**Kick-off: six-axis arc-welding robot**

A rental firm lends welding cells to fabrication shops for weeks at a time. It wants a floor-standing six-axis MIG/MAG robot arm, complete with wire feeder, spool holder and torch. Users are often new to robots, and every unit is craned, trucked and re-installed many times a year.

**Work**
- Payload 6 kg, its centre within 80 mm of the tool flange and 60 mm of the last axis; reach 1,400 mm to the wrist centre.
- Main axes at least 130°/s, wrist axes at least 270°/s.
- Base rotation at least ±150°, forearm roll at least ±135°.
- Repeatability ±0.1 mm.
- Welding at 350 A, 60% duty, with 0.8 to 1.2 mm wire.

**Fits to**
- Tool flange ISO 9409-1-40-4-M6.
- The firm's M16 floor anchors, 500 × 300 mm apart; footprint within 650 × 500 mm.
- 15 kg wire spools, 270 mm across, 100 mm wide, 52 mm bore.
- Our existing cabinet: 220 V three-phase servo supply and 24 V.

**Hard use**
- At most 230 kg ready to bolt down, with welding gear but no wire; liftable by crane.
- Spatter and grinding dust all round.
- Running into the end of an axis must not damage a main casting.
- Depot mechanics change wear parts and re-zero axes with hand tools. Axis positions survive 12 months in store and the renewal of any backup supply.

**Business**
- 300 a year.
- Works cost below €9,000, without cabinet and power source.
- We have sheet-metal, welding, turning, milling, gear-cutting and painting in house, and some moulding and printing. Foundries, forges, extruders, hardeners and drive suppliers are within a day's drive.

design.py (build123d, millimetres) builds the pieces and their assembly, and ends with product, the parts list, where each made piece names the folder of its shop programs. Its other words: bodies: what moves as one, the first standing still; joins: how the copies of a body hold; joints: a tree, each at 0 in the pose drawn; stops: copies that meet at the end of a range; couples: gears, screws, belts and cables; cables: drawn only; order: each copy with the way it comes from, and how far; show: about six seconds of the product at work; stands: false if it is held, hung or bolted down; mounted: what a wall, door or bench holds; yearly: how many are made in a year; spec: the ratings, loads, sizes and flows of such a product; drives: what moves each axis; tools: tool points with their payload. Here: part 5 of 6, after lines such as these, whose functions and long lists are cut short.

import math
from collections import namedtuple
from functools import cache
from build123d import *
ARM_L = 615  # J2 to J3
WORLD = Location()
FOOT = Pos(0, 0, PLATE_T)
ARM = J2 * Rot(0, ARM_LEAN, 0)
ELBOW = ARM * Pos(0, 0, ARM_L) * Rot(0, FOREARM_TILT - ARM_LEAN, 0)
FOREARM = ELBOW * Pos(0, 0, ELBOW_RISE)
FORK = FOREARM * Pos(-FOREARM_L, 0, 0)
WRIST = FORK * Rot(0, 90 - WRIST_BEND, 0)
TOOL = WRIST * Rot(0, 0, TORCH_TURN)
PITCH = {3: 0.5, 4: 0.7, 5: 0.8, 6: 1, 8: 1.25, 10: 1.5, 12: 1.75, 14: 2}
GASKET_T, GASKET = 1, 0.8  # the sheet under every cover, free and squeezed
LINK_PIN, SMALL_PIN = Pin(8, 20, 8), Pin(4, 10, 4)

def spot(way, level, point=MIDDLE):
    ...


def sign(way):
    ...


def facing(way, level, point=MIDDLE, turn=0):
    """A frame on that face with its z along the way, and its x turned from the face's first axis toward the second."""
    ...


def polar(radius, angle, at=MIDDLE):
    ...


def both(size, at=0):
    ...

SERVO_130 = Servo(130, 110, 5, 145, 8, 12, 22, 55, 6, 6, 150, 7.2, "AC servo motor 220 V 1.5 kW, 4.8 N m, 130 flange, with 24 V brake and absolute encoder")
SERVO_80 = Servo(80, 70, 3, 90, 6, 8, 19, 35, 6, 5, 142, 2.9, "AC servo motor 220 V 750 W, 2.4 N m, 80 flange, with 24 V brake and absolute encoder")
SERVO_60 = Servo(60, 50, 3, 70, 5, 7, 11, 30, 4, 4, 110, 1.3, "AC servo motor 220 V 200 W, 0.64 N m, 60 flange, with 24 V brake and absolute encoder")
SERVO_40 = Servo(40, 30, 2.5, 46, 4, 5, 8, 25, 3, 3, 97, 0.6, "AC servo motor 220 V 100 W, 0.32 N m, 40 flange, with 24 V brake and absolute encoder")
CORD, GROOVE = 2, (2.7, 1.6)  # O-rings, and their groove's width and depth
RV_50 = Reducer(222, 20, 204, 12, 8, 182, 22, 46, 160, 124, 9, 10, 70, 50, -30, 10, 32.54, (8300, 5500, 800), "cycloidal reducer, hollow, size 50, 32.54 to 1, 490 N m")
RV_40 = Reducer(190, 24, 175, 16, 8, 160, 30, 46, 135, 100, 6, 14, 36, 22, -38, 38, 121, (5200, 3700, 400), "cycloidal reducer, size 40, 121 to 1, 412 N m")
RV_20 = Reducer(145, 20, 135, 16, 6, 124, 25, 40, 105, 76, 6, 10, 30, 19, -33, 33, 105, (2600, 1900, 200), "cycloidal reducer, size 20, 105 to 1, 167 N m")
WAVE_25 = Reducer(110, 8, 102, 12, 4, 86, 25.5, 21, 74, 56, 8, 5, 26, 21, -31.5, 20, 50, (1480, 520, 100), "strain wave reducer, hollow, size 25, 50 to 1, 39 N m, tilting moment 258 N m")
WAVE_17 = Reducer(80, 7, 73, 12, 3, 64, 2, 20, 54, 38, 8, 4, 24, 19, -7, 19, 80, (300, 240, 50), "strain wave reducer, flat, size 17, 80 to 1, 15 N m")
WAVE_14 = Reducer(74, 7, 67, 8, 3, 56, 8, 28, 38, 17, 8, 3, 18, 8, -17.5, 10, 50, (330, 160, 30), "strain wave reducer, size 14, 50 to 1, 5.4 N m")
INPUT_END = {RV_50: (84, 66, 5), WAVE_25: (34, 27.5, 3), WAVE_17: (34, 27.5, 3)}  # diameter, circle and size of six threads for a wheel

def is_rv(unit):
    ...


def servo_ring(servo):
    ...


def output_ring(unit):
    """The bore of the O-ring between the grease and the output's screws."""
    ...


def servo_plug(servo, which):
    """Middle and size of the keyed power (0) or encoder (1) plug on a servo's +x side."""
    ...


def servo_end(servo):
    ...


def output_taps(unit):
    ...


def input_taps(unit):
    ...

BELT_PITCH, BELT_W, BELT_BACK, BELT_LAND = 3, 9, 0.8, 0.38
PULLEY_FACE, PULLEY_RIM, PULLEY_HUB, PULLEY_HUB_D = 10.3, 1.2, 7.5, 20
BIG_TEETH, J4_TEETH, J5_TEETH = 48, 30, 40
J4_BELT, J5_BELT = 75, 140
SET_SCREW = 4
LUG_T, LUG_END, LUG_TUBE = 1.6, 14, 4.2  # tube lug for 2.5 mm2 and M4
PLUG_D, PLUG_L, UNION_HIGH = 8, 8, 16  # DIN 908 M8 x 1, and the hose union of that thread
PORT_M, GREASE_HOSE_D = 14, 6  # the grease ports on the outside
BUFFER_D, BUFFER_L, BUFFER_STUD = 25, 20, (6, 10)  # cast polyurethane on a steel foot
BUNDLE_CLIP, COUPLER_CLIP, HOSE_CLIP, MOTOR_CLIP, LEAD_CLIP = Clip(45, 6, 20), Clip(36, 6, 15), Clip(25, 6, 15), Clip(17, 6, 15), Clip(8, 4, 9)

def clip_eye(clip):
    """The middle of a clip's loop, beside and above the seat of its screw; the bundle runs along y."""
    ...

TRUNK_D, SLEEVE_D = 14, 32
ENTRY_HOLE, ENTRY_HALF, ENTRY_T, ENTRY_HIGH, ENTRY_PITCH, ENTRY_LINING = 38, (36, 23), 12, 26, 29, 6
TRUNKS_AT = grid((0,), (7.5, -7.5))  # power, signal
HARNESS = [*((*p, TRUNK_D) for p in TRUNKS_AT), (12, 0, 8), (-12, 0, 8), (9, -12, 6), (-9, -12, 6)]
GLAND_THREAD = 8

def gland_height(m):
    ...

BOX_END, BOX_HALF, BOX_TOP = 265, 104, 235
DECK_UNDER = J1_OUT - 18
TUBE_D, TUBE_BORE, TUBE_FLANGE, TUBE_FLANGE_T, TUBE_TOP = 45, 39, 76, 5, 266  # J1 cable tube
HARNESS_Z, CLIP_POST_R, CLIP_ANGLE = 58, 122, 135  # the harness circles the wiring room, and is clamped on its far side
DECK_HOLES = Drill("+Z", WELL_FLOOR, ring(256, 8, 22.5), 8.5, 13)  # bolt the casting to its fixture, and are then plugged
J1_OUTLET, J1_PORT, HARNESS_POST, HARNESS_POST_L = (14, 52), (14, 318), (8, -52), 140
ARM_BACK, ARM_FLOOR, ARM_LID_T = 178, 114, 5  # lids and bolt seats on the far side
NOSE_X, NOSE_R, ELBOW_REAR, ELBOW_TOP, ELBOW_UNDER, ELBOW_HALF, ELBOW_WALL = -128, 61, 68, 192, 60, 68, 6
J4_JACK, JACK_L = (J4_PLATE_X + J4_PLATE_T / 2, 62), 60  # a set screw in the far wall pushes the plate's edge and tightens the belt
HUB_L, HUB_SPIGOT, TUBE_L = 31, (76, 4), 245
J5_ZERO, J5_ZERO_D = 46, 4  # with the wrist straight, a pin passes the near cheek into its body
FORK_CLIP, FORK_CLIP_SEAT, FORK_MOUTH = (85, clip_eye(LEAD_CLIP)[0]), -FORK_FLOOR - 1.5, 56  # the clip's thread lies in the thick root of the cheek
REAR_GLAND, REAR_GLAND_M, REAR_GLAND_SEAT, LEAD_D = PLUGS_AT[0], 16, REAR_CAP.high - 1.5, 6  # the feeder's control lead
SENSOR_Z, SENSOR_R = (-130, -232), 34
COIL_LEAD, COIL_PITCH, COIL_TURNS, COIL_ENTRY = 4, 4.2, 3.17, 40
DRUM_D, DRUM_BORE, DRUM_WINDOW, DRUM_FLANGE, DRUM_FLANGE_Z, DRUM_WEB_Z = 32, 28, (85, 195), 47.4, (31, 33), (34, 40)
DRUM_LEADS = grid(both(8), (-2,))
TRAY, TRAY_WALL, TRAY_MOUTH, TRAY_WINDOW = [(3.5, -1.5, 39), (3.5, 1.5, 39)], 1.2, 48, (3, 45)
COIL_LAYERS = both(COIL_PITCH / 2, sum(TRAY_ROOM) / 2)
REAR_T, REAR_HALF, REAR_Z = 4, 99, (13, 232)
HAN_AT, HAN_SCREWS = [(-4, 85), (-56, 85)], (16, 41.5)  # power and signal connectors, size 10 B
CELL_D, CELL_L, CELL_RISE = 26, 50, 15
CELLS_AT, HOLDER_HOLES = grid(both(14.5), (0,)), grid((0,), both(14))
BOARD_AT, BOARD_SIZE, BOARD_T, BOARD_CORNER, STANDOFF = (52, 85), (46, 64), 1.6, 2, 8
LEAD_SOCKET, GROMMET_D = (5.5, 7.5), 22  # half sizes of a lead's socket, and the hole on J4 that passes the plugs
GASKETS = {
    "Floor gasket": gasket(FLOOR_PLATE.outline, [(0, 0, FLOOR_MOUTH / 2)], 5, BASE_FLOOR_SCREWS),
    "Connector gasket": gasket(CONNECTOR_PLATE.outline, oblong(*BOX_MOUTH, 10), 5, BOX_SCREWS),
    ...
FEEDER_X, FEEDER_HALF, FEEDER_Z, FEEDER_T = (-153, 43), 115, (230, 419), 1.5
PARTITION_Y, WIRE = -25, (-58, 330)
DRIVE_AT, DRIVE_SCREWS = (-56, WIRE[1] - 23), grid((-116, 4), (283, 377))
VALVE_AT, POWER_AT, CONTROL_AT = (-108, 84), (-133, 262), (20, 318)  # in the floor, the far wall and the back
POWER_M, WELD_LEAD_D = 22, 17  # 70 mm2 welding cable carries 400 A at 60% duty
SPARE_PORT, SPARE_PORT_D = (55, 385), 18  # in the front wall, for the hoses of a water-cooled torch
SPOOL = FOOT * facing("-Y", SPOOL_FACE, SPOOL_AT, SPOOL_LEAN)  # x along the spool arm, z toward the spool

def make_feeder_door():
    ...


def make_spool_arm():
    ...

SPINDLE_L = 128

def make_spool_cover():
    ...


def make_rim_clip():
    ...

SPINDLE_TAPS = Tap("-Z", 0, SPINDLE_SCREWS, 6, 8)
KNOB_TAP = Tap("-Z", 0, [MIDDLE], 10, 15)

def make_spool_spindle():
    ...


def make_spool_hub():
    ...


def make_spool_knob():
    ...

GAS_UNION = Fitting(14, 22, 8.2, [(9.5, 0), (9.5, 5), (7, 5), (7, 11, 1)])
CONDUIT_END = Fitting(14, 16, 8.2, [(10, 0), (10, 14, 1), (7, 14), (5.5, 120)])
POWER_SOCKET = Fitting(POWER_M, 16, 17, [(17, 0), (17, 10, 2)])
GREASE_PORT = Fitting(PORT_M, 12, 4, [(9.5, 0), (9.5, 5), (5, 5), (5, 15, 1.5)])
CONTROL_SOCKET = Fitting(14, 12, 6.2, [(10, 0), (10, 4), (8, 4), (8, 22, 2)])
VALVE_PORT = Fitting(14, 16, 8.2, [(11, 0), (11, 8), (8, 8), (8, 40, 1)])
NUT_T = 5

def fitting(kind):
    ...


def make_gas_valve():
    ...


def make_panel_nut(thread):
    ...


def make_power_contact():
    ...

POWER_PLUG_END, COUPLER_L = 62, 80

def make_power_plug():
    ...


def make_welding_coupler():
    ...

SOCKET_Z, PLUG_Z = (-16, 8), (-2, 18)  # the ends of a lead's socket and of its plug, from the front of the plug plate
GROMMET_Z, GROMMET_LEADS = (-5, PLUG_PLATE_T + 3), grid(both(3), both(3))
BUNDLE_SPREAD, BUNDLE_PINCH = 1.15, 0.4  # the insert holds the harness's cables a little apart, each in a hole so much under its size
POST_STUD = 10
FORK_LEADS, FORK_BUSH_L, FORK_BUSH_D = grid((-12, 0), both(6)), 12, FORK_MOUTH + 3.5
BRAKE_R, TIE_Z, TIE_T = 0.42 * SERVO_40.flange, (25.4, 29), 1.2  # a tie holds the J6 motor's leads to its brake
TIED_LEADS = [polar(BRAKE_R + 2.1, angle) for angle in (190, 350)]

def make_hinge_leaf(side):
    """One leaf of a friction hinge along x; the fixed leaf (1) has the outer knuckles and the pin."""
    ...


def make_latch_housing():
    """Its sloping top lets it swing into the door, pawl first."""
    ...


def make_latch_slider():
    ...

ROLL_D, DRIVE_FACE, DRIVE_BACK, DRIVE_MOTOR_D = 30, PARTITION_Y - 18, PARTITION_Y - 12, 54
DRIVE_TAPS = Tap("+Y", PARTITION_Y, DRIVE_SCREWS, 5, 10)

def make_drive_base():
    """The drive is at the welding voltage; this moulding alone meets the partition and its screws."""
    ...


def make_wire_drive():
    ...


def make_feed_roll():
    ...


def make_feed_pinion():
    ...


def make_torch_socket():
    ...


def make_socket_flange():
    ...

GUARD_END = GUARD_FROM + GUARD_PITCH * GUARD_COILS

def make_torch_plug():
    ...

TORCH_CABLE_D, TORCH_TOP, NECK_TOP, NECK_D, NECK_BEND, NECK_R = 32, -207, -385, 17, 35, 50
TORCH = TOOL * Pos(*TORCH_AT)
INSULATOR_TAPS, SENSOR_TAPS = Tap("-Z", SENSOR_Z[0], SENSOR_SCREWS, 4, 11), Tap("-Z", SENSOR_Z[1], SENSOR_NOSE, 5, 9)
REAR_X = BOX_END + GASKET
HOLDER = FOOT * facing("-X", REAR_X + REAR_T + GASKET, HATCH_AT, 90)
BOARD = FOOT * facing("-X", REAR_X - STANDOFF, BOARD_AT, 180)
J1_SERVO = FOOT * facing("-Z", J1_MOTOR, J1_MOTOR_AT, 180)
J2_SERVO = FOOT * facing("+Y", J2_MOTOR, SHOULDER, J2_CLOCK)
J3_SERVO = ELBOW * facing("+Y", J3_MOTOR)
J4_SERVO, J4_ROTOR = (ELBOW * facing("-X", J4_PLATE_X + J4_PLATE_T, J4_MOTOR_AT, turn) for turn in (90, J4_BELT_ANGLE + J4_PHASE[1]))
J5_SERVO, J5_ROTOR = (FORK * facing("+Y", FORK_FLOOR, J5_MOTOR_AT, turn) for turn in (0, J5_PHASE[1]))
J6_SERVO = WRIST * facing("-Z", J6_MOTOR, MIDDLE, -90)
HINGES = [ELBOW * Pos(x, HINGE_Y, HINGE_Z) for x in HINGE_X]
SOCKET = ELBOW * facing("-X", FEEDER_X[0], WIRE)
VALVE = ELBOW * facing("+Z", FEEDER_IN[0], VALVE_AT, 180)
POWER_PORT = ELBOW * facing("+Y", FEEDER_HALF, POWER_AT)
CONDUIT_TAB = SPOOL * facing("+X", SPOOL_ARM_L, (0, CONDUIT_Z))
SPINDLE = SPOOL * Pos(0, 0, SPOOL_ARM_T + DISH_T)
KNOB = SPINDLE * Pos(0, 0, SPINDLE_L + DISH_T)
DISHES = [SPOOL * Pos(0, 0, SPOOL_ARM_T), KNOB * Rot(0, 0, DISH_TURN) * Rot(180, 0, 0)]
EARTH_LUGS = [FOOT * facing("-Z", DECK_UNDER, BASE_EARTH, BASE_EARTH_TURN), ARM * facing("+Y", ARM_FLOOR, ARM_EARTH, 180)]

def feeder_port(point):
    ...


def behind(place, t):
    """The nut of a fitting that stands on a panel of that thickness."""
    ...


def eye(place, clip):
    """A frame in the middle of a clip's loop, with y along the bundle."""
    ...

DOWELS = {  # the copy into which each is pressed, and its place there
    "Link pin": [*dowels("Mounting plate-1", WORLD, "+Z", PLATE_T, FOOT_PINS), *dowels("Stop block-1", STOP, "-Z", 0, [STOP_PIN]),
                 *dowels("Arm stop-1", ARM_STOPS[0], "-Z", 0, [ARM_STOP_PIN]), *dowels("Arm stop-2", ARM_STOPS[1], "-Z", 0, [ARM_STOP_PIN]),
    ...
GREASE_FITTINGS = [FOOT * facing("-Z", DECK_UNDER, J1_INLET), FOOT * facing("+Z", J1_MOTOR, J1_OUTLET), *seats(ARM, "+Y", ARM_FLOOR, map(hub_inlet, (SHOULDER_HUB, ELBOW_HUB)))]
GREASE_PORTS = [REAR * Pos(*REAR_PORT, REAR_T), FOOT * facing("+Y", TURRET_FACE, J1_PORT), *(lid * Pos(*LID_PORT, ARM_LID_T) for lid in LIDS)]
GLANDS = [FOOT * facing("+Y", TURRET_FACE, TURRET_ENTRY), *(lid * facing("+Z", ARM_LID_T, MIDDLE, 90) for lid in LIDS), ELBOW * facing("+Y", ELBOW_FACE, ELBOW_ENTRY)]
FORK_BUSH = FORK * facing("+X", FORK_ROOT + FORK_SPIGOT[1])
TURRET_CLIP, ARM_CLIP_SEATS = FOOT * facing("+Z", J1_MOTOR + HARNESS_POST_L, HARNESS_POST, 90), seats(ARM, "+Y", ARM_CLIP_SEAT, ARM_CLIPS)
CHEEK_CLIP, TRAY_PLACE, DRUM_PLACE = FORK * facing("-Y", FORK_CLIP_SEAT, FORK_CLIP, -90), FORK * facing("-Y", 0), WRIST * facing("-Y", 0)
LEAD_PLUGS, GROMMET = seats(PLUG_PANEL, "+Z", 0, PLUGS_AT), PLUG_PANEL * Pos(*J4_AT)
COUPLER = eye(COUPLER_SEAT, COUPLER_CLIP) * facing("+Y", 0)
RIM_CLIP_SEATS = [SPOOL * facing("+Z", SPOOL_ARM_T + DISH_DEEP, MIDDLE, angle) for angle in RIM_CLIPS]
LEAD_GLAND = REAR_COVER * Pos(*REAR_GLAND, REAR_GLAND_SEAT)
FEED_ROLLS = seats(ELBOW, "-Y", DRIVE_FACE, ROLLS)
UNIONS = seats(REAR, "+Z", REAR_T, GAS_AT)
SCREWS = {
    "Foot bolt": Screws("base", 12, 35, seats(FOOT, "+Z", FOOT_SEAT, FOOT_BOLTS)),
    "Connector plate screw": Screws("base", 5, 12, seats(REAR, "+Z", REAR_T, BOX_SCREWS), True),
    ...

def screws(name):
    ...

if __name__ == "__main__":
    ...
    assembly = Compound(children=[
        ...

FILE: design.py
        ELBOW * make_feeder_door(),  # Feeder door-1
        ELBOW * make_latch_housing(),  # Latch housing-1
        ELBOW * make_latch_slider(),  # Latch slider-1
        *[place * make_hinge_leaf(1) for place in HINGES],  # Hinge fixed leaf
        *[place * make_hinge_leaf(-1) for place in HINGES],  # Hinge door leaf
        ELBOW * make_wire_drive(),  # Wire drive-1
        ELBOW * make_drive_base(),  # Drive base-1
        ELBOW * facing("-Y", DRIVE_FACE, DRIVE_AT) * make_feed_pinion(),  # Feed pinion-1
        *[place * make_feed_roll() for place in FEED_ROLLS[::2]],  # Feed roll
        *[place * make_feed_roll() for place in FEED_ROLLS[1::2]],  # Pressure roll
        SOCKET * make_torch_socket(),  # Torch socket-1
        SOCKET * make_socket_flange(),  # Socket flange-1
        SOCKET * make_torch_plug(),  # Torch plug-1
        *[place * fitting(CONDUIT_END) for place in (CONDUIT_TAB, feeder_port(WIRE))],  # Conduit end
        VALVE * make_gas_valve(),  # Gas valve-1
        feeder_port(CONTROL_AT) * fitting(CONTROL_SOCKET),  # Control socket-1
        POWER_PORT * fitting(POWER_SOCKET),  # Power socket-1
        POWER_PORT * make_power_contact(),  # Power contact-1
        POWER_PORT * make_power_plug(),  # Power plug-1
        COUPLER * make_welding_coupler(),  # Welding coupler-1
        behind(POWER_PORT, FEEDER_T) * make_panel_nut(POWER_SOCKET.thread),  # Power socket nut-1
        SPOOL * make_spool_arm(),  # Spool arm-1
        *[place * make_spool_cover() for place in DISHES],  # Spool cover
        *[place * make_rim_clip() for place in RIM_CLIP_SEATS],  # Rim clip
        SPINDLE * make_spool_spindle(),  # Spool spindle-1
        SPINDLE * make_spool_hub(),  # Spool hub-1
        KNOB * make_spool_knob(),  # Spool knob-1
        *screws("Foot bolt"),  # Foot bolt
        *screws("Connector plate screw"),  # Connector plate screw
        *screws("Connector screw"),  # Connector screw
        *screws("Holder screw"),  # Holder screw
        *screws("Hatch screw"),  # Hatch screw
        *screws("Board screw"),  # Board screw
        *screws("Stop screw"),  # Stop screw
        *screws("Floor screw"),  # Floor screw
        *screws("Base clip screw"),  # Base clip screw
        *screws("J1 output screw"),  # J1 output screw
        *screws("J1 tube screw"),  # J1 tube screw
        *screws("Base earth screw"),  # Base earth screw
        *screws("J1 case screw"),  # J1 case screw
        *screws("Wheel screw"),  # Wheel screw
        *screws("Pinion screw"),  # Pinion screw
        *screws("J1 motor screw"),  # J1 motor screw
        *screws("J2 case screw"),  # J2 case screw
        *screws("J2 stop screw"),  # J2 stop screw
        *screws("Turret clip screw"),  # Turret clip screw
        *screws("Turret gland screw"),  # Turret gland screw
        *screws("J2 motor screw"),  # J2 motor screw
        *screws("J2 shaft screw"),  # J2 shaft screw
        *screws("J2 output screw"),  # J2 output screw
        *screws("Arm earth screw"),  # Arm earth screw
        *screws("Hood screw"),  # Hood screw
        *screws("Shoulder cap screw"),  # Shoulder cap screw
        *screws("Earth screw"),  # Earth screw
        *screws("Lid screw"),  # Lid screw
        *screws("Lid gland screw"),  # Lid gland screw
        *screws("Arm clip screw"),  # Arm clip screw
        *screws("J3 case screw"),  # J3 case screw
        *screws("J3 stop screw"),  # J3 stop screw
        *screws("Elbow gland screw"),  # Elbow gland screw
        *screws("J3 motor screw"),  # J3 motor screw
        *screws("J3 shaft screw"),  # J3 shaft screw
        *screws("J3 output screw"),  # J3 output screw
        *screws("Elbow cap screw"),  # Elbow cap screw
        *screws("Rear cover screw"),  # Rear cover screw
        *screws("Plug plate screw"),  # Plug plate screw
        *screws("Belt cover screw"),  # Belt cover screw
        *screws("J4 case screw"),  # J4 case screw
        *screws("J4 pulley screw"),  # J4 pulley screw
        *screws("J4 motor screw"),  # J4 motor screw
        *screws("J4 plate screw"),  # J4 plate screw
        *screws("J4 output screw"),  # J4 output screw
        *screws("Forearm screw"),  # Forearm screw
        *screws("Fork screw"),  # Fork screw
        *screws("J5 case screw"),  # J5 case screw
        *screws("J5 pulley screw"),  # J5 pulley screw
        *screws("J5 motor screw"),  # J5 motor screw
        *screws("J5 plate screw"),  # J5 plate screw
        *screws("J5 output screw"),  # J5 output screw
        *screws("Trunnion screw"),  # Trunnion screw
        *screws("Tray screw"),  # Tray screw
        *screws("Fork clip screw"),  # Fork clip screw
        *screws("Fork cover screw"),  # Fork cover screw
        *screws("J6 motor screw"),  # J6 motor screw
        *screws("J6 shaft screw"),  # J6 shaft screw
        *screws("Nose screw"),  # Nose screw
        *screws("Wrist cap screw"),  # Wrist cap screw
        *screws("J6 output screw"),  # J6 output screw
        *screws("Insulator screw"),  # Insulator screw
        *screws("Sensor screw"),  # Sensor screw
        *screws("Torch bracket screw"),  # Torch bracket screw
        *screws("Clamp screw"),  # Clamp screw
        *screws("Feeder bracket screw"),  # Feeder bracket screw
        *screws("Feeder bolt"),  # Feeder bolt
        *screws("Feeder roof screw"),  # Feeder roof screw
        *screws("Feeder floor screw"),  # Feeder floor screw
        *screws("Hinge screw"),  # Hinge screw
        *screws("Door screw"),  # Door screw
        *screws("Wire drive screw"),  # Wire drive screw
        *screws("Torch socket screw"),  # Torch socket screw
        *screws("Spool arm screw"),  # Spool arm screw
        *screws("Spindle screw"),  # Spindle screw
    ])

# ---------------------------------------------------------------- cables and hoses
# The robot cables are made for a twist of 360 degrees a metre each way, and are gripped on both sides of each joint: J1's 165 degrees fall on 0.62 m or more, J4's 150 on 0.44 m; J5 winds a coil.
POWER, SIGNAL, EARTH, RUBBER, HOSE = "orange plastic", "dark green plastic", "#9acd32 plastic", "black rubber", "#1f5fe0 plastic"


def world(frame, point=(0, 0, 0)):
    return [round(v, 3) for v in (frame * Pos(*point)).position]


def heading(frame, way="+Z"):
    """A direction of that frame, named or as a vector, in the product's."""
    local = spot(way, sign(way)) if isinstance(way, str) else Vector(*way)
    return [round(v, 6) for v in (frame * Pos(local)).position - frame.position]


def on(body, frame, *points):
    """Points (x, y, z) of a cable that a body carries, each with the way that it runs there if that is fixed."""
    return [(body, Vector(world(frame, p[:3])), Vector(heading(frame, p[3])) if len(p) > 3 else None) for p in points]


def cable(d, finish, *runs):
    points, through = [p for run in runs for p in run], []
    for k, (body, here, way) in enumerate(points):
        if way is None:
            come, go = here - points[k - 1][1], points[k + 1][1] - here
            way = come.normalized() * go.length + go.normalized() * come.length
        through.append([body, [round(v, 2) for v in here], [round(v, 3) for v in way.normalized()]])
    return {"d": d, "finish": finish, "through": through}


def plug_end(body, frame, servo, which, side):
    """The end of a lead on one side of a servo's plug."""
    at, size = servo_plug(servo, which)
    out = spot(side, sign(side))
    return on(body, frame, (*(at + out * (0.06 * servo.length if side[1] == "Z" else size / 2)), tuple(-out)))


def backward(points):
    return [(body, here, way and -way) for body, here, way in points[::-1]]


def in_clip(body, place, clip, way, across=0, up=0):
    """A cable's place in a clip's loop, through which it runs along that way."""
    return on(body, eye(place, clip), (across, 0, up, way))


CONTACTS_X, BUSH_Z = REAR_X + REAR_T - 14, DECK_UNDER - TUBE_FLANGE_T - 3


LOOP_REACH, TURN_R, RISE_R = 140, 53, BUSH_Z - HARNESS_Z
# The harness's middle line, as places and headings. Ahead of its clamp it lies in a service loop, which lets the connector plate come 150 off the base; behind it, it twists with J1
SERVICE_LOOP = [((138, -56), 218), *((polar(LOOP_REACH, angle), angle - 90) for angle in (-75, -150))]
IN_CLAMP = [(polar(along, CLIP_ANGLE - 90, polar(CLIP_POST_R - clip_eye(BUNDLE_CLIP)[0], CLIP_ANGLE)), CLIP_ANGLE - 90) for along in both(BUNDLE_CLIP.wide / 2 + 2)]
TWIST_RUN = [(polar(TURN_R, angle, (RISE_R, TURN_R)), angle - 90) for angle in (90, 0, -90)]


def up_j1(k, connector, across, rise):
    """A cable of the harness: from a connector round the wiring room, through the clamp and up the J1 tube."""
    (x, y, _), (y0, z0) = HARNESS[k], HAN_AT[connector]
    laid = [(*polar(wide * y, angle - 90, at), HARNESS_Z + wide * x, (*polar(1, angle), 0)) for run, wide in ((SERVICE_LOOP, 1), (IN_CLAMP, BUNDLE_SPREAD), (TWIST_RUN, 1)) for at, angle in run]
    return on("base", FOOT, (CONTACTS_X, y0 + across, z0 + rise, "-X"), *laid, (x, y, BUSH_Z, "+Z")) + on("turret", FOOT, (x, y, TUBE_TOP + 3, "+Z"))


def past_post(across, up):
    """From the top of the J1 tube, past the motor, through the clip on the turret's post."""
    return (on("turret", FOOT, (25 + up / 2, across - 34, 345, (0.2, 0, 1)), (41 + up, across - 34, 388, "+Z"))
            + on("turret", eye(TURRET_CLIP, MOTOR_CLIP), *((across, y, up, "+Y") for y in both(MOTOR_CLIP.wide / 2))))


def out_of_gland(body, gland, k):
    return on(body, gland, (*TRUNKS_AT[k], 0, "+Z"), (*TRUNKS_AT[k], ENTRY_HIGH, "+Z"))


LOOP_R, TRUNK_END = 100, -12  # the trunks' sheaths end inside the elbow's wall


def loop(body, gland, lid, beside=0):
    """From a link's trunk gland round to that of the arm's lid, which lies on the joint's axis: the loop keeps its shape as the joint turns."""
    start, end = ((place * Pos(0, 0, ENTRY_HIGH)).position for place in (gland, lid))
    out = Vector(0, 1, 0)
    toward = Vector(start.X - end.X, 0, start.Z - end.Z).normalized()
    centre = end + toward * LOOP_R + out * 30 + toward.cross(out) * beside
    return on(body, WORLD, (*(centre + toward * LOOP_R), "+Y"), (*(centre + out * LOOP_R), tuple(-toward)), (*(centre - toward * LOOP_R), "-Y"))


def sleeve(body, gland, lid):
    return cable(SLEEVE_D, "black plastic", on(body, gland, (0, 0, ENTRY_HIGH, "+Z")), loop(body, gland, lid), on("lower arm", lid, (0, 0, ENTRY_HIGH, "-Z")))


def trunk_to_arm(k):
    y = TRUNKS_AT[k][1]
    return up_j1(k, k, 0, -16) + out_of_gland("turret", GLANDS[0], k) + loop("turret", *GLANDS[:2], y) + backward(out_of_gland("lower arm", GLANDS[1], k))


def trunk(k, finish):
    x, bend = -TRUNKS_AT[k][1], 3.2 * TRUNK_D
    low = ARM_BACK + GASKET + ARM_LID_T - bend
    return cable(TRUNK_D, finish, trunk_to_arm(k), on("lower arm", ARM, (x, low, bend, "+Z"), (x, low, ARM_L - bend, "+Z")), out_of_gland("lower arm", GLANDS[2], k),
                 backward(out_of_gland("elbow", GLANDS[3], k) + loop("elbow", GLANDS[3], GLANDS[2], -x)), on("elbow", GLANDS[3], (*TRUNKS_AT[k], TRUNK_END, "-Z")))


def tail(k, angle, *via):
    """One of the leads into which a trunk parts inside the elbow."""
    return on("elbow", GLANDS[3], (*polar(4, angle, TRUNKS_AT[k]), TRUNK_END, "-Z")) + on("elbow", ELBOW, *via)


def into_socket(k, across=0):
    return on("elbow", LEAD_PLUGS[k], (0, across, SOCKET_Z[0], "+Z"))


def from_plug(k):
    return on("elbow", LEAD_PLUGS[k], (0, 0, PLUG_Z[1], "+Z"))


WRIST_PLUGS, WRIST_BOWS = (2, 1, 3, 4), [(71, -4, 136, (-0.1, 0.1, -0.9)), (71, -15, 140, (-0.1, 0.8, -0.8)), (71, 7, 138, (0, -0.3, -1)), (71, 21, 141, (-0.1, -0.8, -0.6))]


def to_fork(k):
    """From its plug through the grommet on J4 and through the J4 tube to its hole in the bush in the fork's root."""
    y, z = GROMMET_LEADS[k]
    return (from_plug(WRIST_PLUGS[k]) + on("elbow", ELBOW, WRIST_BOWS[k]) + on("elbow", GROMMET, *((y, z, level, "-Z") for level in GROMMET_Z[::-1]))
            + on("forearm", FOREARM, (NOSE_X - HUB_L - 10, y, z, "-X")) + on("forearm", FORK_BUSH, (*FORK_LEADS[k], 0, "-Z"), (*FORK_LEADS[k], -FORK_BUSH_L, "-Z")))


def coil(level):
    """A lead's turns, from the tray's window inward to the drum, in quarters."""
    count, (x, y, r) = round(4 * COIL_TURNS), TRAY[1]
    points = on("forearm", TRAY_PLACE, (*polar(r - TRAY_WALL - COIL_PITCH / 2, COIL_ENTRY, (x, y)), level, (*polar(1, COIL_ENTRY + 90), 0)))
    for k in range(1, count + 1):
        turns = COIL_TURNS * k / count
        radius, angle = DRUM_D / 2 + COIL_PITCH * (0.5 + COIL_TURNS - turns), COIL_ENTRY + 360 * turns
        points += on("wrist" if k == count else "forearm", TRAY_PLACE, (*polar(radius, angle), level, (*polar(1, angle + 92), 0)))
    return points


DRUM_BENDS = [[(-13, 5, 65, (-0.1, -1.1, -0.5)), (-9, -4, 51, (0.3, 0.1, -1.2))], [(-13, 4, 70, (0.1, -1.2, -0.2)), (0, -6, 58, (0.6, 0.3, -0.5))]]


def to_wrist(k):
    """Round the J5 motor to the clip on the near cheek, through the coil and the drum to the tie on the J6 motor."""
    s = 2 * k - 1
    return (on("forearm", FORK, (182, -27, 5 * s, (-0.6, -0.8, 0)), (158, -51, 4 * s, (-1, -0.3, 0))) + in_clip("forearm", CHEEK_CLIP, LEAD_CLIP, "-Y", -2 * s)
            + on("forearm", TRAY_PLACE, (54, 4 + 2 * s, 67 + 2 * s)) + coil(COIL_LAYERS[k]) + on("wrist", DRUM_PLACE, *DRUM_BENDS[k], *((*DRUM_LEADS[k], level, "-Z") for level in DRUM_WEB_Z[::-1]))
            + on("wrist", WRIST, (19 * s, -18, 4, (0.6 * s, 0.5, 0.8)), (*TIED_LEADS[k], sum(TIE_Z) / 2, "+Z")))


def along_arm(across):
    return [point for place in ARM_CLIP_SEATS for point in in_clip("lower arm", place, HOSE_CLIP, "-Y", across)]


def grease_hose(body, k, *via):
    return cable(GREASE_HOSE_D, "white plastic", on(body, GREASE_FITTINGS[k], (0, 0, UNION_HIGH, "+Z")), on(body, FOOT, *via), on(body, GREASE_PORTS[k], (0, 0, -GREASE_PORT.inward, "+Z")))


def torch_bow(beside):
    """The torch cable stands out on the near side of the forearm, with about 300 in hand for the wrist."""
    return (on("elbow", FOOT, (-209, -140, 1311 + beside, (-0.3, -0.9, -0.1)))
            + on("forearm", FOOT, (-356, -324, 1293 + beside, (-1, -0.1, 0)), (-479 - beside, -196, 1209 + beside / 4, (0.1, 0.7, -0.7))))


BOARD_PLUGS = {"J1": (-10, 20), "J2": (10, 20), "J3": (0, -22)}  # two cells in, encoders out
BOARD_WAYS, BOARD_PITCH = {"J1": 2, "J2": 2, "J3": 3}, 2  # JST PH; the encoders' plug has three ways, its middle one empty, so that it can't change places with a cell's
PLUG_HIGH = BOARD_T + 7
CABLES = [
    trunk(0, RUBBER), trunk(1, RUBBER), sleeve("turret", *GLANDS[:2]), sleeve("elbow", GLANDS[3], GLANDS[2]),
    cable(3, EARTH, on("base", FOOT, (CONTACTS_X, HAN_AT[0][0], HAN_AT[0][1] + 26, "-X"), (215, -2, 140), (195, -22, 180), (190, -72, 172), (208, -80, 120), (165, -62, 98)), on("base", EARTH_LUGS[0], (LUG_END, 0, LUG_TUBE / 2, "-X"))),
    cable(3, EARTH, trunk_to_arm(0), on("lower arm", EARTH_LUGS[1], (LUG_END, 0, LUG_TUBE / 2, "-X"))),  # a core of the power trunk, which leaves its sheath under the shoulder lid
    cable(8, POWER, up_j1(2, 0, -8, 22), past_post(4.2, 0), on("turret", FOOT, (-15, -9, 373, (0.8, 0.2, -0.6))), plug_end("turret", J1_SERVO, SERVO_130, 0, "+X")),
    cable(6, SIGNAL, up_j1(4, 1, 8, 14), past_post(0, 5.4), on("turret", FOOT, (-19, -14, 408, (0.2, 0.9, -0.5))), plug_end("turret", J1_SERVO, SERVO_130, 1, "+X")),
    cable(8, POWER, up_j1(3, 0, 8, -27), past_post(-4.2, 0), on("turret", FOOT, (-80, -40, 404)), plug_end("turret", J2_SERVO, SERVO_130, 0, "+Z")),
    cable(6, SIGNAL, up_j1(5, 1, -10, -27), past_post(0, -5.4), on("turret", FOOT, (-100, -42, 398), (-123, -90, 416, "-Y")), plug_end("turret", J2_SERVO, SERVO_130, 1, "+Z")),
    cable(6, POWER, tail(0, 90, (30, 23, 111), (43, -1, 82), (48, -36, 38, "-Z"), (47, -60, 9)), plug_end("elbow", J3_SERVO, SERVO_80, 0, "+Z")),
    cable(5, SIGNAL, tail(1, 18, (17, 29, 135), (30, 25, 122), (42, 4, 69), (48, -20, 22, "-Z"), (47, -50, -8, "-Y")), plug_end("elbow", J3_SERVO, SERVO_80, 1, "+Z")),
    cable(4, POWER, tail(0, 18, (9, 8, 140)), plug_end("elbow", J4_SERVO, SERVO_60, 0, "+X")),
    cable(4, SIGNAL, tail(1, 90, (3, 27, 142)), plug_end("elbow", J4_SERVO, SERVO_60, 1, "+X")),
    cable(4, POWER, tail(0, 306, (-4, 20, 139), (5, -9, 147)), into_socket(1)), cable(4, POWER, tail(0, 162, (8, 39, 127), (-16, 41, 115), (-19, 35, 152)), into_socket(4)),
    cable(4, SIGNAL, tail(1, 162, (9, 32, 158, (-0.1, -0.9, -0.3))), into_socket(3)), cable(4, SIGNAL, tail(1, 234, (6, 9, 155)), into_socket(2)),
    cable(4, RUBBER, tail(0, 234, (-6, 28, 148), (2, -18, 149)), into_socket(0, -3)), cable(3, RUBBER, tail(1, 306, (15, 17, 162), (8, -18, 155)), into_socket(0, 3)),
    cable(4, POWER, to_fork(3), plug_end("forearm", J5_SERVO, SERVO_40, 0, "+X")),
    cable(4, SIGNAL, to_fork(2), on("forearm", FORK, (186, -9, -5)), plug_end("forearm", J5_SERVO, SERVO_40, 1, "+Z")),
    cable(4, POWER, to_fork(1), to_wrist(1), on("wrist", WRIST, (23, -6, 48, (0, -0.7, 0.9)), (13, -24, 51, (-0.7, -0.7, -0.8))), plug_end("wrist", J6_SERVO, SERVO_40, 0, "-Z")),
    cable(4, SIGNAL, to_fork(0), to_wrist(0), on("wrist", WRIST, (-21, -3, 40, (0, 0.2, 1)), (-12, -13, 56, (0.5, -0.6, 0))), plug_end("wrist", J6_SERVO, SERVO_40, 1, "-Z")),
    grease_hose("base", 0, (-25, 42, 62), (-62, 15, 34), (-45, -35, 26), (20, -30, 26), (130, 45, 30)), grease_hose("turret", 1), grease_hose("lower arm", 2), grease_hose("lower arm", 3),
    *(cable(1.5, finish, on("base", HOLDER, (u + s, -CELL_L / 2 - 1.5, CELL_RISE + 5, "+Z")), on("base", FOOT, (195 - u / 2, y, 180 + u + s), (185 - u / 2 - s, y + 2 * s, 125)),
            on("base", BOARD, (BOARD_PLUGS[plug][0] + s, BOARD_PLUGS[plug][1], PLUG_HIGH, "-Z")))  # with the slack for the hatch to come 100 off
      for (u, _), y, plug in zip(CELLS_AT, (34, 26), ("J1", "J2")) for s, finish in ((-1, "red plastic"), (1, "black plastic"))),
    *(cable(1.5, finish, on("base", BOARD, (BOARD_PLUGS["J3"][0] + s * BOARD_PITCH, BOARD_PLUGS["J3"][1], PLUG_HIGH, "+Z"), (20, -26 + s, 26, "+X")),
            on("base", FOOT, (240, -15, 86 + s, "-Y"), (CONTACTS_X, HAN_AT[1][0] + 12, HAN_AT[1][1] + s, "+X"))) for s, finish in ((-1, "red plastic"), (1, "black plastic"))),
    cable(LEAD_D, RUBBER, from_plug(0), on("elbow", LEAD_GLAND, (0, 0, -GLAND_THREAD, "+Z"), (0, 0, gland_height(REAR_GLAND_M), "+Z")),
          on("elbow", ELBOW, (132, -32, 178, "+Z"), (122, -14, 215), (130, 10, 272, "+Z")), on("elbow", feeder_port(CONTROL_AT), (0, 0, CONTROL_SOCKET.outside[-1][1], "-Z"))),
    cable(4, RUBBER, on("elbow", feeder_port(CONTROL_AT), (0, 0, -CONTROL_SOCKET.inward, "-Z")), on("elbow", ELBOW, (5, 50, 312), (DRIVE_AT[0] + 27, 80, DRIVE_AT[1], "-X"))),
    cable(3, RUBBER, on("elbow", feeder_port(CONTROL_AT), (0, 0, -CONTROL_SOCKET.inward, "-Z")), on("elbow", ELBOW, (-5, 40, 270), (-60, 57, 257)), on("elbow", VALVE, (-13, 25, 23, "+X"))),
    cable(3, RUBBER, on("elbow", feeder_port(CONTROL_AT), (0, 0, -CONTROL_SOCKET.inward, "-Z")), on("elbow", ELBOW, (-20, 16, 352), (-112, 10, 356), (-141, -20, 340, "-Y"), (-141, WIRE[0] + 13, WIRE[1] + 9, "-Y"))),
    cable(WELD_LEAD_D, RUBBER, on("elbow", POWER_PORT, (0, 0, -POWER_SOCKET.inward - 4, "-Z")), on("elbow", ELBOW, (-140, WIRE[0] + 53, POWER_AT[1], "-Y"), (-141, WIRE[0], WIRE[1] - 15.5, "+Z"))),
    cable(WELD_LEAD_D, RUBBER, on("turret", COUPLER, (0, 0, -COUPLER_L / 2, "-Z")), on("turret", FOOT, (82, 164, 376, (-0.1, 1, 0.15)), (52, 285, 420), (-25, 345, 480)), on("lower arm", ARM, (12, 262, 95)), along_arm(-4),
          on("lower arm", ARM, (-25, 250, 530)), on("elbow", ELBOW, (-95, 345, 70), (-128, 310, 215)), on("elbow", POWER_PORT, (0, 0, POWER_PLUG_END, "-Z"))),
    cable(8, HOSE, on("elbow", VALVE, (0, 0, VALVE_PORT.outside[-1][1], "+Z")), on("elbow", ELBOW, (-130, 45, 320), (-142, -10, WIRE[1], "-Y"), (-142, WIRE[0] + 15.5, WIRE[1], "-Y"))),
    cable(8, HOSE, on("base", UNIONS[1], (0, 0, -GAS_UNION.inward, "-Z")), on("base", FOOT, (BOX_END - 47, -36, 187.5, (0, -48, -21))), on("base", UNIONS[0], (0, 0, -GAS_UNION.inward, "+Z"))),
    cable(8, HOSE, on("base", UNIONS[0], (0, 0, GAS_UNION.outside[-1][1], "+Z")), on("base", FOOT, (335, -60, 170), (366, -92, 170), (340, -124, 194), (298, -126, 240)),
          on("turret", FOOT, (278, -124, 313), (292, -123, 365), (329, -122, 410), (344, -121, 483), (298, -120, 555), (209, -119, 587), (168, -118, 566), (132, -114, 533), (98, -109, 548), (102, -104, 592), (124, -102, 638),
             (174, -101, 656), (238, -101, 614), (272, -101, 545), (220, -101, 466), (106, -101, 449), (31, -104, 461), (-20, -104, 499), (-41, -70, 545)),
          on("lower arm", ARM, (92, 110, 135, "+Y"), (60, 188, 150)), along_arm(8.5), on("lower arm", ARM, (-5, 240, 520)), on("elbow", ELBOW, (-80, 285, 40), (-112, 190, 125), (-110, 105, 165)), on("elbow", VALVE, (0, 0, -VALVE_PORT.inward, "+Z"))),
    # The wire conduit is 1,850 long between its bend guards; with the arm stretched to the ends of J2 and J3, and bends of 100, it needs 1,810
    cable(8, RUBBER, on("turret", CONDUIT_TAB, (0, 0, CONDUIT_END.outside[-1][1], "+Z")), on("turret", FOOT, (472, -188, 791), (635, -56, 822), (861, 260, 884), (942, 402, 992)),
          on("elbow", FOOT, (900, 428, 1153), (737, 300, 1249), (496, -17, 1287)), on("elbow", feeder_port(WIRE), (0, 0, CONDUIT_END.outside[-1][1], "-Z"))),
    cable(TORCH_CABLE_D, RUBBER, on("elbow", SOCKET, (0, 0, 60, "+Z"), (0, 0, GUARD_END, "+Z")), torch_bow(0), on("tool", TORCH, (0, 0, TORCH_TOP + 50, "-Z"))),
    cable(4, RUBBER, on("elbow", SOCKET, (0, -21.5, 26, "+Z"), (0, -22, GUARD_END, "+Z")), torch_bow(TORCH_CABLE_D / 2 + 2.5), on("tool", TORCH, (-19, 0, TORCH_TOP + 90, "-Z")),
          on("tool", TOOL, (0, -24.5, SENSOR_Z[0] - 50, "+Y"))),  # the shock sensor's lead, tied along the torch cable
]

# ---------------------------------------------------------------- the product
GREEN, GREY, ORANGE, BLACK = "#9fe283 paint", "#c3cbca paint", "#f0702f paint", "#1c1c20 paint"
A356, ALUMINIUM, PLATE, SHEET = "aluminium A356", "aluminium 6061-T6", "mild steel S235", "steel DC01"  # the foundry delivers the five A356 links in temper T6


def made(folder, material, finish):
    return {"folder": folder, "material": material, "finish": finish}


def bought(name, material, finish, grams=None, *threads):
    return {"bought": name, "material": material, "finish": finish, **({"grams": round(grams, 1)} if grams else {}), **({"threads": [t for group in threads for t in group]} if threads else {})}


def thread(male, d, pitch, start, end):
    return [{"male": male, "d": d, "pitch": pitch, "from": [0, 0, start], "to": [0, 0, end]}]


def servo_parts(servo):
    size, grams = f"Servo {servo.flange}", 1000 * servo.kg
    return {f"{size} stator": bought(servo.name, "steel", "black paint", 0.57 * grams), f"{size} brake": bought(servo.name, "steel", "dark grey paint", 0.2 * grams),
            f"{size} encoder": bought(servo.name, "PBT-GF30", "dark red plastic", 0.03 * grams), f"{size} rotor": bought(servo.name, "steel", "ground steel", 0.2 * grams, servo_end(servo).threads())}

def reducer_parts(joint, unit):
    (case, output, shaft), taps = unit.grams, [input_taps(unit).threads()] if unit in INPUT_END else []
    parts = {f"{joint} reducer case": bought(unit.name, "steel", "blackened steel", case), f"{joint} reducer input": bought(unit.name, "steel", "ground steel", shaft, *taps),
             f"{joint} reducer output": bought(unit.name, "steel", "ground steel", output, output_taps(unit).threads())}
    if is_rv(unit):
        parts |= {f"{joint} case ring": {"bought": f"ORING {unit.pilot - 3}x{CORD}"}, f"{joint} output ring": {"bought": f"ORING {output_ring(unit)}x{CORD}"}}
    return parts


def motor_pulley(teeth, servo, grams):
    hole = [{"male": False, "d": SET_SCREW, "pitch": PITCH[SET_SCREW], "from": [0, PULLEY_HUB_D / 2, PULLEY_HUB / 2], "to": [0, servo.shaft / 2, PULLEY_HUB / 2]}]
    return bought(f"timing pulley round-tooth 3 mm, {teeth} teeth, for a belt 9 wide, bore {servo.shaft} with keyway", "aluminium", "aluminium", grams, hole)


def belt_part(teeth):
    return bought(f"timing belt round-tooth 3 mm, 9 wide, endless, {teeth * BELT_PITCH} long, {teeth} teeth", "rubber", "black rubber", 0.06 * teeth) | {"flexible": True}


def panel_part(name, kind, material, finish, grams):
    return bought(name, material, finish, grams, thread(True, kind.thread, 1.5, 0, -kind.inward))


TORCH_NAME = "robot MIG torch 350 A at 60%, air-cooled, 35 degree neck"
DRIVE_NAME = "four-roll wire drive with gearbox and motor 24 V 80 W, on an insulating base"
LATCH_NAME = "snap-in slide latch 23 x 40, sprung shut"
POWER_NAME = "twist-lock welding connector 50-70 mm2, 400 A: insulated panel socket and cable plug"
SOCKET_NAME = "central torch socket with insulating flange and gas inlet, 400 A"
HINGE_NAME = "torque hinge 36 x 34, 0.8 N m"
BEARING_NAME = "thin section bearing 40 x 52 x 7, radial, sealed, 3.4 kN"
HUB_NAME = "wire spool holder with friction brake, for a 52 mm bore"
LEAD_PLUG_NAME = "coded latching connector, 6 crimp contacts, 600 V 9 A: snap-in panel socket and cable plug"
PIECES = {
    "Mounting plate": made("mounting_plate", PLATE, "#3b403c paint"),
    "Base": made("base", "cast iron", GREEN),
    "Connector plate": made("connector_plate", PLATE, GREEN),
    "Battery hatch": made("battery_hatch", PLATE, GREEN),
    "Battery board": bought("battery board 46 x 64, with a Schottky diode for each of two cells", "FR4", "green plastic", 9),
    "Floor plate": made("floor_plate", SHEET, GREEN),
    **{name: made(name.lower().replace(" ", "_"), "rubber NBR", "black rubber") for name in GASKETS},
    "Stop block": made("stop_block", "steel C45", GREEN),
    "Arm stop": made("arm_stop", "steel C45", GREEN),
    "J1 cable tube": made("j1_cable_tube", "steel C45", "ground steel"),
    "Centre wheel": made("centre_wheel", "case-hardening steel 16MnCr5", "ground steel"),
    "Pinion": made("pinion", "case-hardening steel 16MnCr5", "ground steel"),
    "Turret": made("turret", "ductile iron", GREEN),
    "Hood cover": made("hood_cover", "aluminium 5052-H32", GREEN),
    "Shoulder cap": made("shoulder_cap", A356, GREEN),
    "Lower arm": made("lower_arm", A356, GREEN),
    "Shoulder lid": made("shoulder_lid", ALUMINIUM, GREEN),
    "Elbow lid": made("elbow_lid", ALUMINIUM, GREEN),
    "Elbow housing": made("elbow_housing", A356, GREEN),
    "Elbow cap": made("elbow_cap", A356, GREEN),
    "Rear cover": made("rear_cover", A356, GREEN),
    "J4 motor plate": made("j4_motor_plate", PLATE, "blackened steel"),
    "Belt cover": made("belt_cover", "aluminium 5052-H32", GREEN),
    "Plug plate": made("plug_plate", "aluminium 5052-H32", "aluminium"),
    "J4 hub": made("j4_hub", ALUMINIUM, GREEN),
    "J4 cable tube": made("j4_cable_tube", ALUMINIUM, "aluminium"),
    "Forearm tube": made("forearm_tube", A356, GREEN),
    "Fork": made("fork", A356, GREEN),
    "Fork cover": made("fork_cover", A356, GREEN),
    "J5 motor plate": made("j5_motor_plate", PLATE, "blackened steel"),
    "Trunnion": made("trunnion", "steel C45", "steel"),
    "Lead drum": made("lead_drum", "PA12", "white plastic"),
    "Coil tray": made("coil_tray", "PA12", "white plastic"),
    "Wrist body": made("wrist_body", A356, GREEN),
    "Wrist cap": made("wrist_cap", ALUMINIUM, GREEN),
    "J6 motor flange": made("j6_motor_flange", ALUMINIUM, GREEN),
    "Wrist nose": made("wrist_nose", ALUMINIUM, GREEN),
    "Tool flange": made("tool_flange", "steel C45", "steel"),
    "Torch bracket": made("torch_bracket", ALUMINIUM, "aluminium"),
    "Clamp cap": made("clamp_cap", ALUMINIUM, "aluminium"),
    "Feeder bracket": made("feeder_bracket", PLATE, "#9a9a98 paint"),
    "Feeder shell": made("feeder_shell", SHEET, GREY),
    "Feeder front": made("feeder_front", SHEET, GREY),
    "Feeder back": made("feeder_back", SHEET, GREY),
    "Feeder partition": made("feeder_partition", SHEET, GREY),
    "Feeder door": made("feeder_door", SHEET, ORANGE),
    "Spool arm": made("spool_arm", PLATE, BLACK),
    "Spool cover": made("spool_cover", "PC", "clear"),
    **servo_parts(SERVO_130), **servo_parts(SERVO_80), **servo_parts(SERVO_60), **servo_parts(SERVO_40),
    **reducer_parts("J1", RV_50), **reducer_parts("J2", RV_40), **reducer_parts("J3", RV_20),
    **reducer_parts("J4", WAVE_25), **reducer_parts("J5", WAVE_17), **reducer_parts("J6", WAVE_14),
    **{f"Servo {servo.flange} ring": {"bought": f"ORING {servo_ring(servo)}x{CORD}"} for servo in (SERVO_130, SERVO_80)},
    "J1 seal": bought("radial lip seal 45 x 62 x 8, NBR", "rubber", "black rubber", 25),
    "J6 seal": bought("radial lip seal 50 x 58 x 4, NBR", "rubber", "black rubber", 4),
    "Grease plug": bought("screw plug DIN 908 M8 x 1, with its sealing ring", "steel", "zinc steel", 5, thread(True, PLUG_D, 1, 0, -PLUG_L)),
    "Grease fitting": bought("hose union M8 x 1 for a 6 mm grease hose", "brass", "chrome", 9, thread(True, PLUG_D, 1, 0, -PLUG_L)),
    "Grease port": panel_part("bulkhead union for a 6 mm grease hose, with screw cap", GREASE_PORT, "brass", "chrome", 25),
    "Pinion washer": bought("shaft end washer 6.6 x 28 x 2.5", "steel", "blackened steel", 11),
    "J2 output washer": {"bought": "ISO7089 M14"}, "J3 output washer": {"bought": "ISO7089 M10"},  # 300 HV
    "J1 tube ring": {"bought": f"ORING {TUBE_D}x{CORD}"},
    "Earth lug": bought("bare ring terminal 2.5 mm2, M4", "copper", "tin", 1.2),
    "Buffer": bought(f"stop buffer {BUFFER_D} x {BUFFER_L}, polyurethane 90 Shore A, with an M6 stud", "TPU", "black rubber", 22, thread(True, BUFFER_STUD[0], 1, 0, -BUFFER_STUD[1])),
    "Link pin": bought("hardened dowel pin 8 m6 x 20, steel, ISO 8734", "hardened steel, 60 HRC", "ground steel", 7.9),
    "Small pin": {"bought": f"ISO2338 {SMALL_PIN.d}x{SMALL_PIN.length}"},
    "Jack screw": bought(f"long set screw DIN 913 M6 x {JACK_L}", "steel", "blackened steel", 11, thread(True, 6, 1, 0, -JACK_L)),
    **{name: bought(f"blind plug for a {d} mm hole", "rubber NBR", "black rubber", grams) for name, d, grams in (("Deck plug", DECK_HOLES.d, 0.7), ("Zero plug", J5_ZERO_D, 0.1), ("Feeder plug", SPARE_PORT_D, 5))},
    **{name: bought(f"clip DIN 3016, {clip.d} x {clip.wide}, with rubber lining", "steel", "black rubber", 0.04 * clip.d * clip.wide)
       for name, clip in (("Bundle clip", BUNDLE_CLIP), ("Coupler clip", COUPLER_CLIP), ("Hose clip", HOSE_CLIP), ("Motor clip", MOTOR_CLIP), ("Lead clip", LEAD_CLIP))},
    "Bundle insert": bought(f"slit clamping insert {BUNDLE_CLIP.d} for six cables, two each of 14, 8 and 6 mm", "rubber NBR", "black rubber", 32),
    "Lead grommet": bought(f"slit strain relief grommet {GROMMET_D} for four 4 mm cables", "rubber NBR", "black rubber", 5),
    "Harness post": bought(f"hexagon standoff M6 x {HARNESS_POST_L} + {POST_STUD}, male and female", "steel", "zinc steel", 93, thread(True, 6, 1, 0, -POST_STUD), thread(False, 6, 1, HARNESS_POST_L, HARNESS_POST_L - 18)),
    "Tube bush": bought(f"edge bush for a tube of {TUBE_BORE} bore", "TPU", "black plastic", 4),
    "Fork bush": bought(f"slit sealing insert {FORK_MOUTH} for four 4 mm cables", "rubber NBR", "black rubber", 35),
    "Lead tie": bought("cable tie 3.6 x 150, heat-stabilised", "PA6", "black plastic", 0.7) | {"flexible": True},
    "Rim clip": bought("edge clip for a 3 mm panel, 26 wide", "PC", "clear", 5),
    "Reducer pulley": bought("timing pulley round-tooth 3 mm, 48 teeth, for a belt 9 wide, flange mounting", "aluminium", "aluminium", 32),
    "J4 motor pulley": motor_pulley(J4_TEETH, SERVO_60, 23), "J5 motor pulley": motor_pulley(J5_TEETH, SERVO_40, 43),
    "J4 belt": belt_part(J4_BELT), "J5 belt": belt_part(J5_BELT),
    "Set screw": {"bought": f"ISO4026 M{SET_SCREW}x5"},
    "Wrist bearing inner": bought(BEARING_NAME, "bearing steel", "ground steel", 17), "Wrist bearing outer": bought(BEARING_NAME, "bearing steel", "ground steel", 15),
    "Connector": bought("heavy-duty panel connector, size 10 B, 42 pins and earth, 250 V 10 A, two latches, coded A", "aluminium", "zinc steel", 210),
    "Signal connector": bought("heavy-duty panel connector, size 10 B, 42 sockets and earth, 250 V 10 A, two latches, coded B", "aluminium", "zinc steel", 210),
    "Trunk gland": bought("split cable entry frame with strain relief and seal, for two 14 mm cables and a 32 mm sleeve", "PA6-GF30", "black plastic", 55),
    "Lead gland": bought(f"split cable gland M{REAR_GLAND_M} x 1.5", "PA6", "black plastic", 6, thread(True, REAR_GLAND_M, 1.5, 0, -GLAND_THREAD)),
    "Lead socket": bought(LEAD_PLUG_NAME, "PA6", "white plastic", 3), "Lead plug": bought(LEAD_PLUG_NAME, "PA6", "white plastic", 2.5),
    "Cell": bought("lithium cell ER26500, 3.6 V 8.5 Ah, not rechargeable, with protection fuse", "steel", "purple plastic", 55),
    "Cell holder": bought("battery clip for two C cells, each with its own leads", "PP", "black plastic", 28),
    "Standoff": bought("hexagon standoff M3 x 8 + 4, male and female", "brass", "brass", 1.5, thread(True, 3, 0.5, 0, -REAR_T), thread(False, 3, 0.5, STANDOFF, 2)),
    "Gas union": panel_part("push-in bulkhead union for 8 mm hose", GAS_UNION, "brass", "chrome", 30),
    "Panel nut": bought("lock nut M14 x 1.5", "brass", "chrome", 6, thread(False, GAS_UNION.thread, 1.5, 0, NUT_T)),
    "Power socket nut": bought("lock nut M22 x 1.5", "PA6-GF30", "black plastic", 2, thread(False, POWER_SOCKET.thread, 1.5, 0, NUT_T)),
    "Conduit end": panel_part("bulkhead coupling for 8 mm wire conduit, with bend guard", CONDUIT_END, "PA6", "black plastic", 15),
    "Gas valve": panel_part("gas solenoid valve 24 V 6 W, normally shut, for 8 mm hose", VALVE_PORT, "brass", "black plastic", 110),
    "Control socket": panel_part("circular connector, 7 contacts, 5 A", CONTROL_SOCKET, "zinc", "black plastic", 25),
    "Power socket": panel_part(POWER_NAME, POWER_SOCKET, "PA6-GF30", "black plastic", 15),
    "Power contact": bought(POWER_NAME, "brass", "brass", 35), "Power plug": bought(POWER_NAME, "brass", "black plastic", 130),
    "Welding coupler": bought("insulated twist-lock welding cable coupler 50-70 mm2, 400 A", "brass", "black plastic", 150),
    "Clinch nut": {"bought": "CLINCH M6"},
    **{name: {"bought": "CLINCH M3"} for name in ("Roof nut", "Floor nut", "Hinge nut", "Socket nut")},
    "Latch housing": bought(LATCH_NAME, "PC", "black plastic", 4), "Latch slider": bought(LATCH_NAME, "PC", "black plastic", 3),
    "Hinge fixed leaf": bought(HINGE_NAME, "zinc", "zinc steel", 14), "Hinge door leaf": bought(HINGE_NAME, "zinc", "zinc steel", 9),
    "Wire drive": bought(DRIVE_NAME, "aluminium", "dark grey paint", 1870), "Drive base": bought(DRIVE_NAME, "PA6-GF30", "black plastic", 230, DRIVE_TAPS.threads()),
    "Feed pinion": bought(DRIVE_NAME, "steel", "steel", 35), **{name: bought(DRIVE_NAME, "steel", "ground steel", 105) for name in ("Feed roll", "Pressure roll")},
    "Torch socket": bought(SOCKET_NAME, "brass", "brass", 210, thread(True, 33, 2, 4, 18)), "Socket flange": bought(SOCKET_NAME, "PA6-GF30", "black plastic", 20),
    "Torch plug": bought("central torch plug, 400 A", "brass", "black plastic", 150, thread(False, 33, 2, 7, 18)),
    "Dowel": {"bought": "ISO2338 6x12"},
    "Insulator": bought("insulating flange for ISO 9409-1-40-4-M6", "phenolic laminate", "#e4e2dc plastic", 75, INSULATOR_TAPS.threads()),
    "Shock sensor": bought("torch shock sensor with break contact, 24 V", "aluminium", "black paint", 560, SENSOR_TAPS.threads()),
    "Torch sleeve": bought(TORCH_NAME, "PA6", "black plastic", 55), "Torch body": bought(TORCH_NAME, "brass", "brass", 300),
    "Torch head": bought(TORCH_NAME, "aluminium", "aluminium", 130), "Neck nut": bought(TORCH_NAME, "brass", "brass", 140),
    "Torch neck": bought(TORCH_NAME, "copper", "#2a2a2c paint", 190), "Gas diffuser": bought(TORCH_NAME, "brass", "brass", 35),
    "Contact tip": bought(TORCH_NAME, "copper", "copper", 11), "Gas nozzle": bought(TORCH_NAME, "copper", "chrome", 55),
    "Spool spindle": bought(HUB_NAME, "steel", "blackened steel", 690, SPINDLE_TAPS.threads(), thread(True, 10, 1.5, SPINDLE_L, SPINDLE_L + 14)),
    "Spool hub": bought(HUB_NAME, "PA6-GF30", "black plastic", 220),
    "Spool knob": bought("fluted knob M10", "PA6", "black plastic", 30, KNOB_TAP.threads()),
    **{name: {"bought": f"{'ISO7380' if kind.button else 'ISO4762'} M{kind.d}x{kind.length}", "finish": "blackened steel"} for name, kind in SCREWS.items()},
}


def copies(*names):
    """Copies by name: "Pin" is Pin-1, or every screw of that name; ("Pin", 2, 3) are Pin-2 and Pin-3."""
    out = []
    for name in names:
        name, *numbers = name if isinstance(name, tuple) else (name, *range(1, len(SCREWS[name].seats) + 1 if name in SCREWS else 2))
        out += [f"{name}-{k}" for k in numbers]
    return out


def stator(size, number=1):
    return [(f"Servo {size} {part}", number) for part in ("stator", "brake", "encoder")]


def motor(size, number=1):
    return [*stator(size, number), (f"Servo {size} rotor", number)]


def reducer(joint):
    return [f"{joint} reducer {part}" for part in ("case", "output", "input")]


TORCH_PARTS = ["Torch sleeve", "Torch body", "Torch head", "Neck nut", "Torch neck", "Gas diffuser", "Contact tip", "Gas nozzle"]
ROLL_COPIES = [(name, k) for k in (1, 2) for name in ("Feed roll", "Pressure roll")]
FIVE, SIX = range(1, 6), range(1, 7)
CLINCHED = {  # the nuts in each sheet of the feeder, with the side from which they are pressed
    "Feeder shell": {"+Z": ("Clinch nut", 1, 2, 3, 4), "-Z": ("Hinge nut", 1, 2, 3, 4)},
    "Feeder front": {"+Z": ("Floor nut", 1, 2), "-Z": ("Roof nut", 1, 2), "+X": ("Socket nut", 1, 2, 3)},
    "Feeder back": {"+Z": ("Floor nut", 3, 4), "-Z": ("Roof nut", 3, 4)},
    "Feeder partition": {"+Z": ("Floor nut", 5, 6), "-Z": ("Roof nut", 5, 6)},
    "Feeder door": {"-Z": ("Hinge nut", 5, 6, 7, 8)},
}


def with_nuts(*sheets):
    return [name for sheet in sheets for name in (sheet, *CLINCHED[sheet].values())]


def pins_in(*hosts):
    """The dowels that are pressed into these copies, each with its place."""
    return [((name, k), place) for name, group in DOWELS.items() for k, (host, place) in enumerate(group, 1) if host in hosts]


def body_of(name):
    own = copies(*MEMBERS[name], *(screw for screw, kind in SCREWS.items() if kind.body == name))
    return own + copies(*(pin for pin, _ in pins_in(*own)))


DECK_PLUGS = range(1, len(DECK_HOLES.points) + 1)
MEMBERS = {
    "base": ["Mounting plate", "Base", "J1 reducer output", "Stop block"],
    "turret": ["Turret", "J1 reducer case", "J1 case ring", "J1 seal", "Grease plug", ("Grease fitting", 2), ("Grease port", 2), *stator(130), *stator(130, 2), ("Servo 130 ring", 1, 2), "Hood cover", "Hood gasket",
               "J2 reducer case", "J2 case ring", "Arm stop", ("Buffer", 3, 4), "Shoulder cap", "Shoulder gasket", "Trunk gland", "Harness post", "Motor clip", "Coupler clip", "Welding coupler",
               "Spool arm", ("Spool cover", 1, 2), ("Rim clip", 1, 2), "Spool spindle", "Spool knob", "Conduit end", ("Panel nut", 3)],
    "J1 wheel": ["J1 reducer input", "Centre wheel"],
    "J1 rotor": ["Servo 130 rotor", "Pinion", "Pinion washer"],
    "J2 rotor": [("Servo 130 rotor", 2), "J2 reducer input"],
    "lower arm": ["Lower arm", "J2 reducer output", "J2 output ring", "J3 reducer output", "J3 output ring", "Shoulder lid", "Elbow lid", "Shoulder lid gasket", "Elbow lid gasket", ("Trunk gland", 2, 3),
                  ("Grease fitting", 3, 4), ("Grease port", 3, 4), ("Hose clip", 1, 2), ("J2 output washer", *SIX), ("J3 output washer", *SIX), ("Earth lug", 2)],
    "elbow": ["Elbow housing", "J3 reducer case", "J3 case ring", ("Arm stop", 2), ("Buffer", 5, 6), *stator(80), "Servo 80 ring", ("Grease plug", 2), "Elbow cap", "Elbow gasket",
              "Plug plate", ("Lead socket", *FIVE), ("Lead plug", *FIVE), "Lead grommet",
              "Rear cover", "Rear gasket", "Lead gland", ("Trunk gland", 4), "J4 reducer case", "J4 motor plate", *stator(60), "J4 belt", "Jack screw", "Belt cover", "Belt gasket",
              "Feeder bracket", *with_nuts("Feeder shell", "Feeder front", "Feeder back", "Feeder partition"), "Feeder plug", ("Hinge fixed leaf", 1, 2), "Wire drive", "Drive base", "Torch socket", "Socket flange", "Torch plug",
              ("Conduit end", 2), "Gas valve", "Control socket", "Power socket", "Power contact", "Power plug", "Power socket nut", ("Panel nut", 4, 5, 6)],
    "J3 rotor": ["Servo 80 rotor", "J3 reducer input"],
    "J4 input": ["J4 reducer input", "Reducer pulley"],
    "J4 rotor": ["Servo 60 rotor", "J4 motor pulley", "Set screw"],
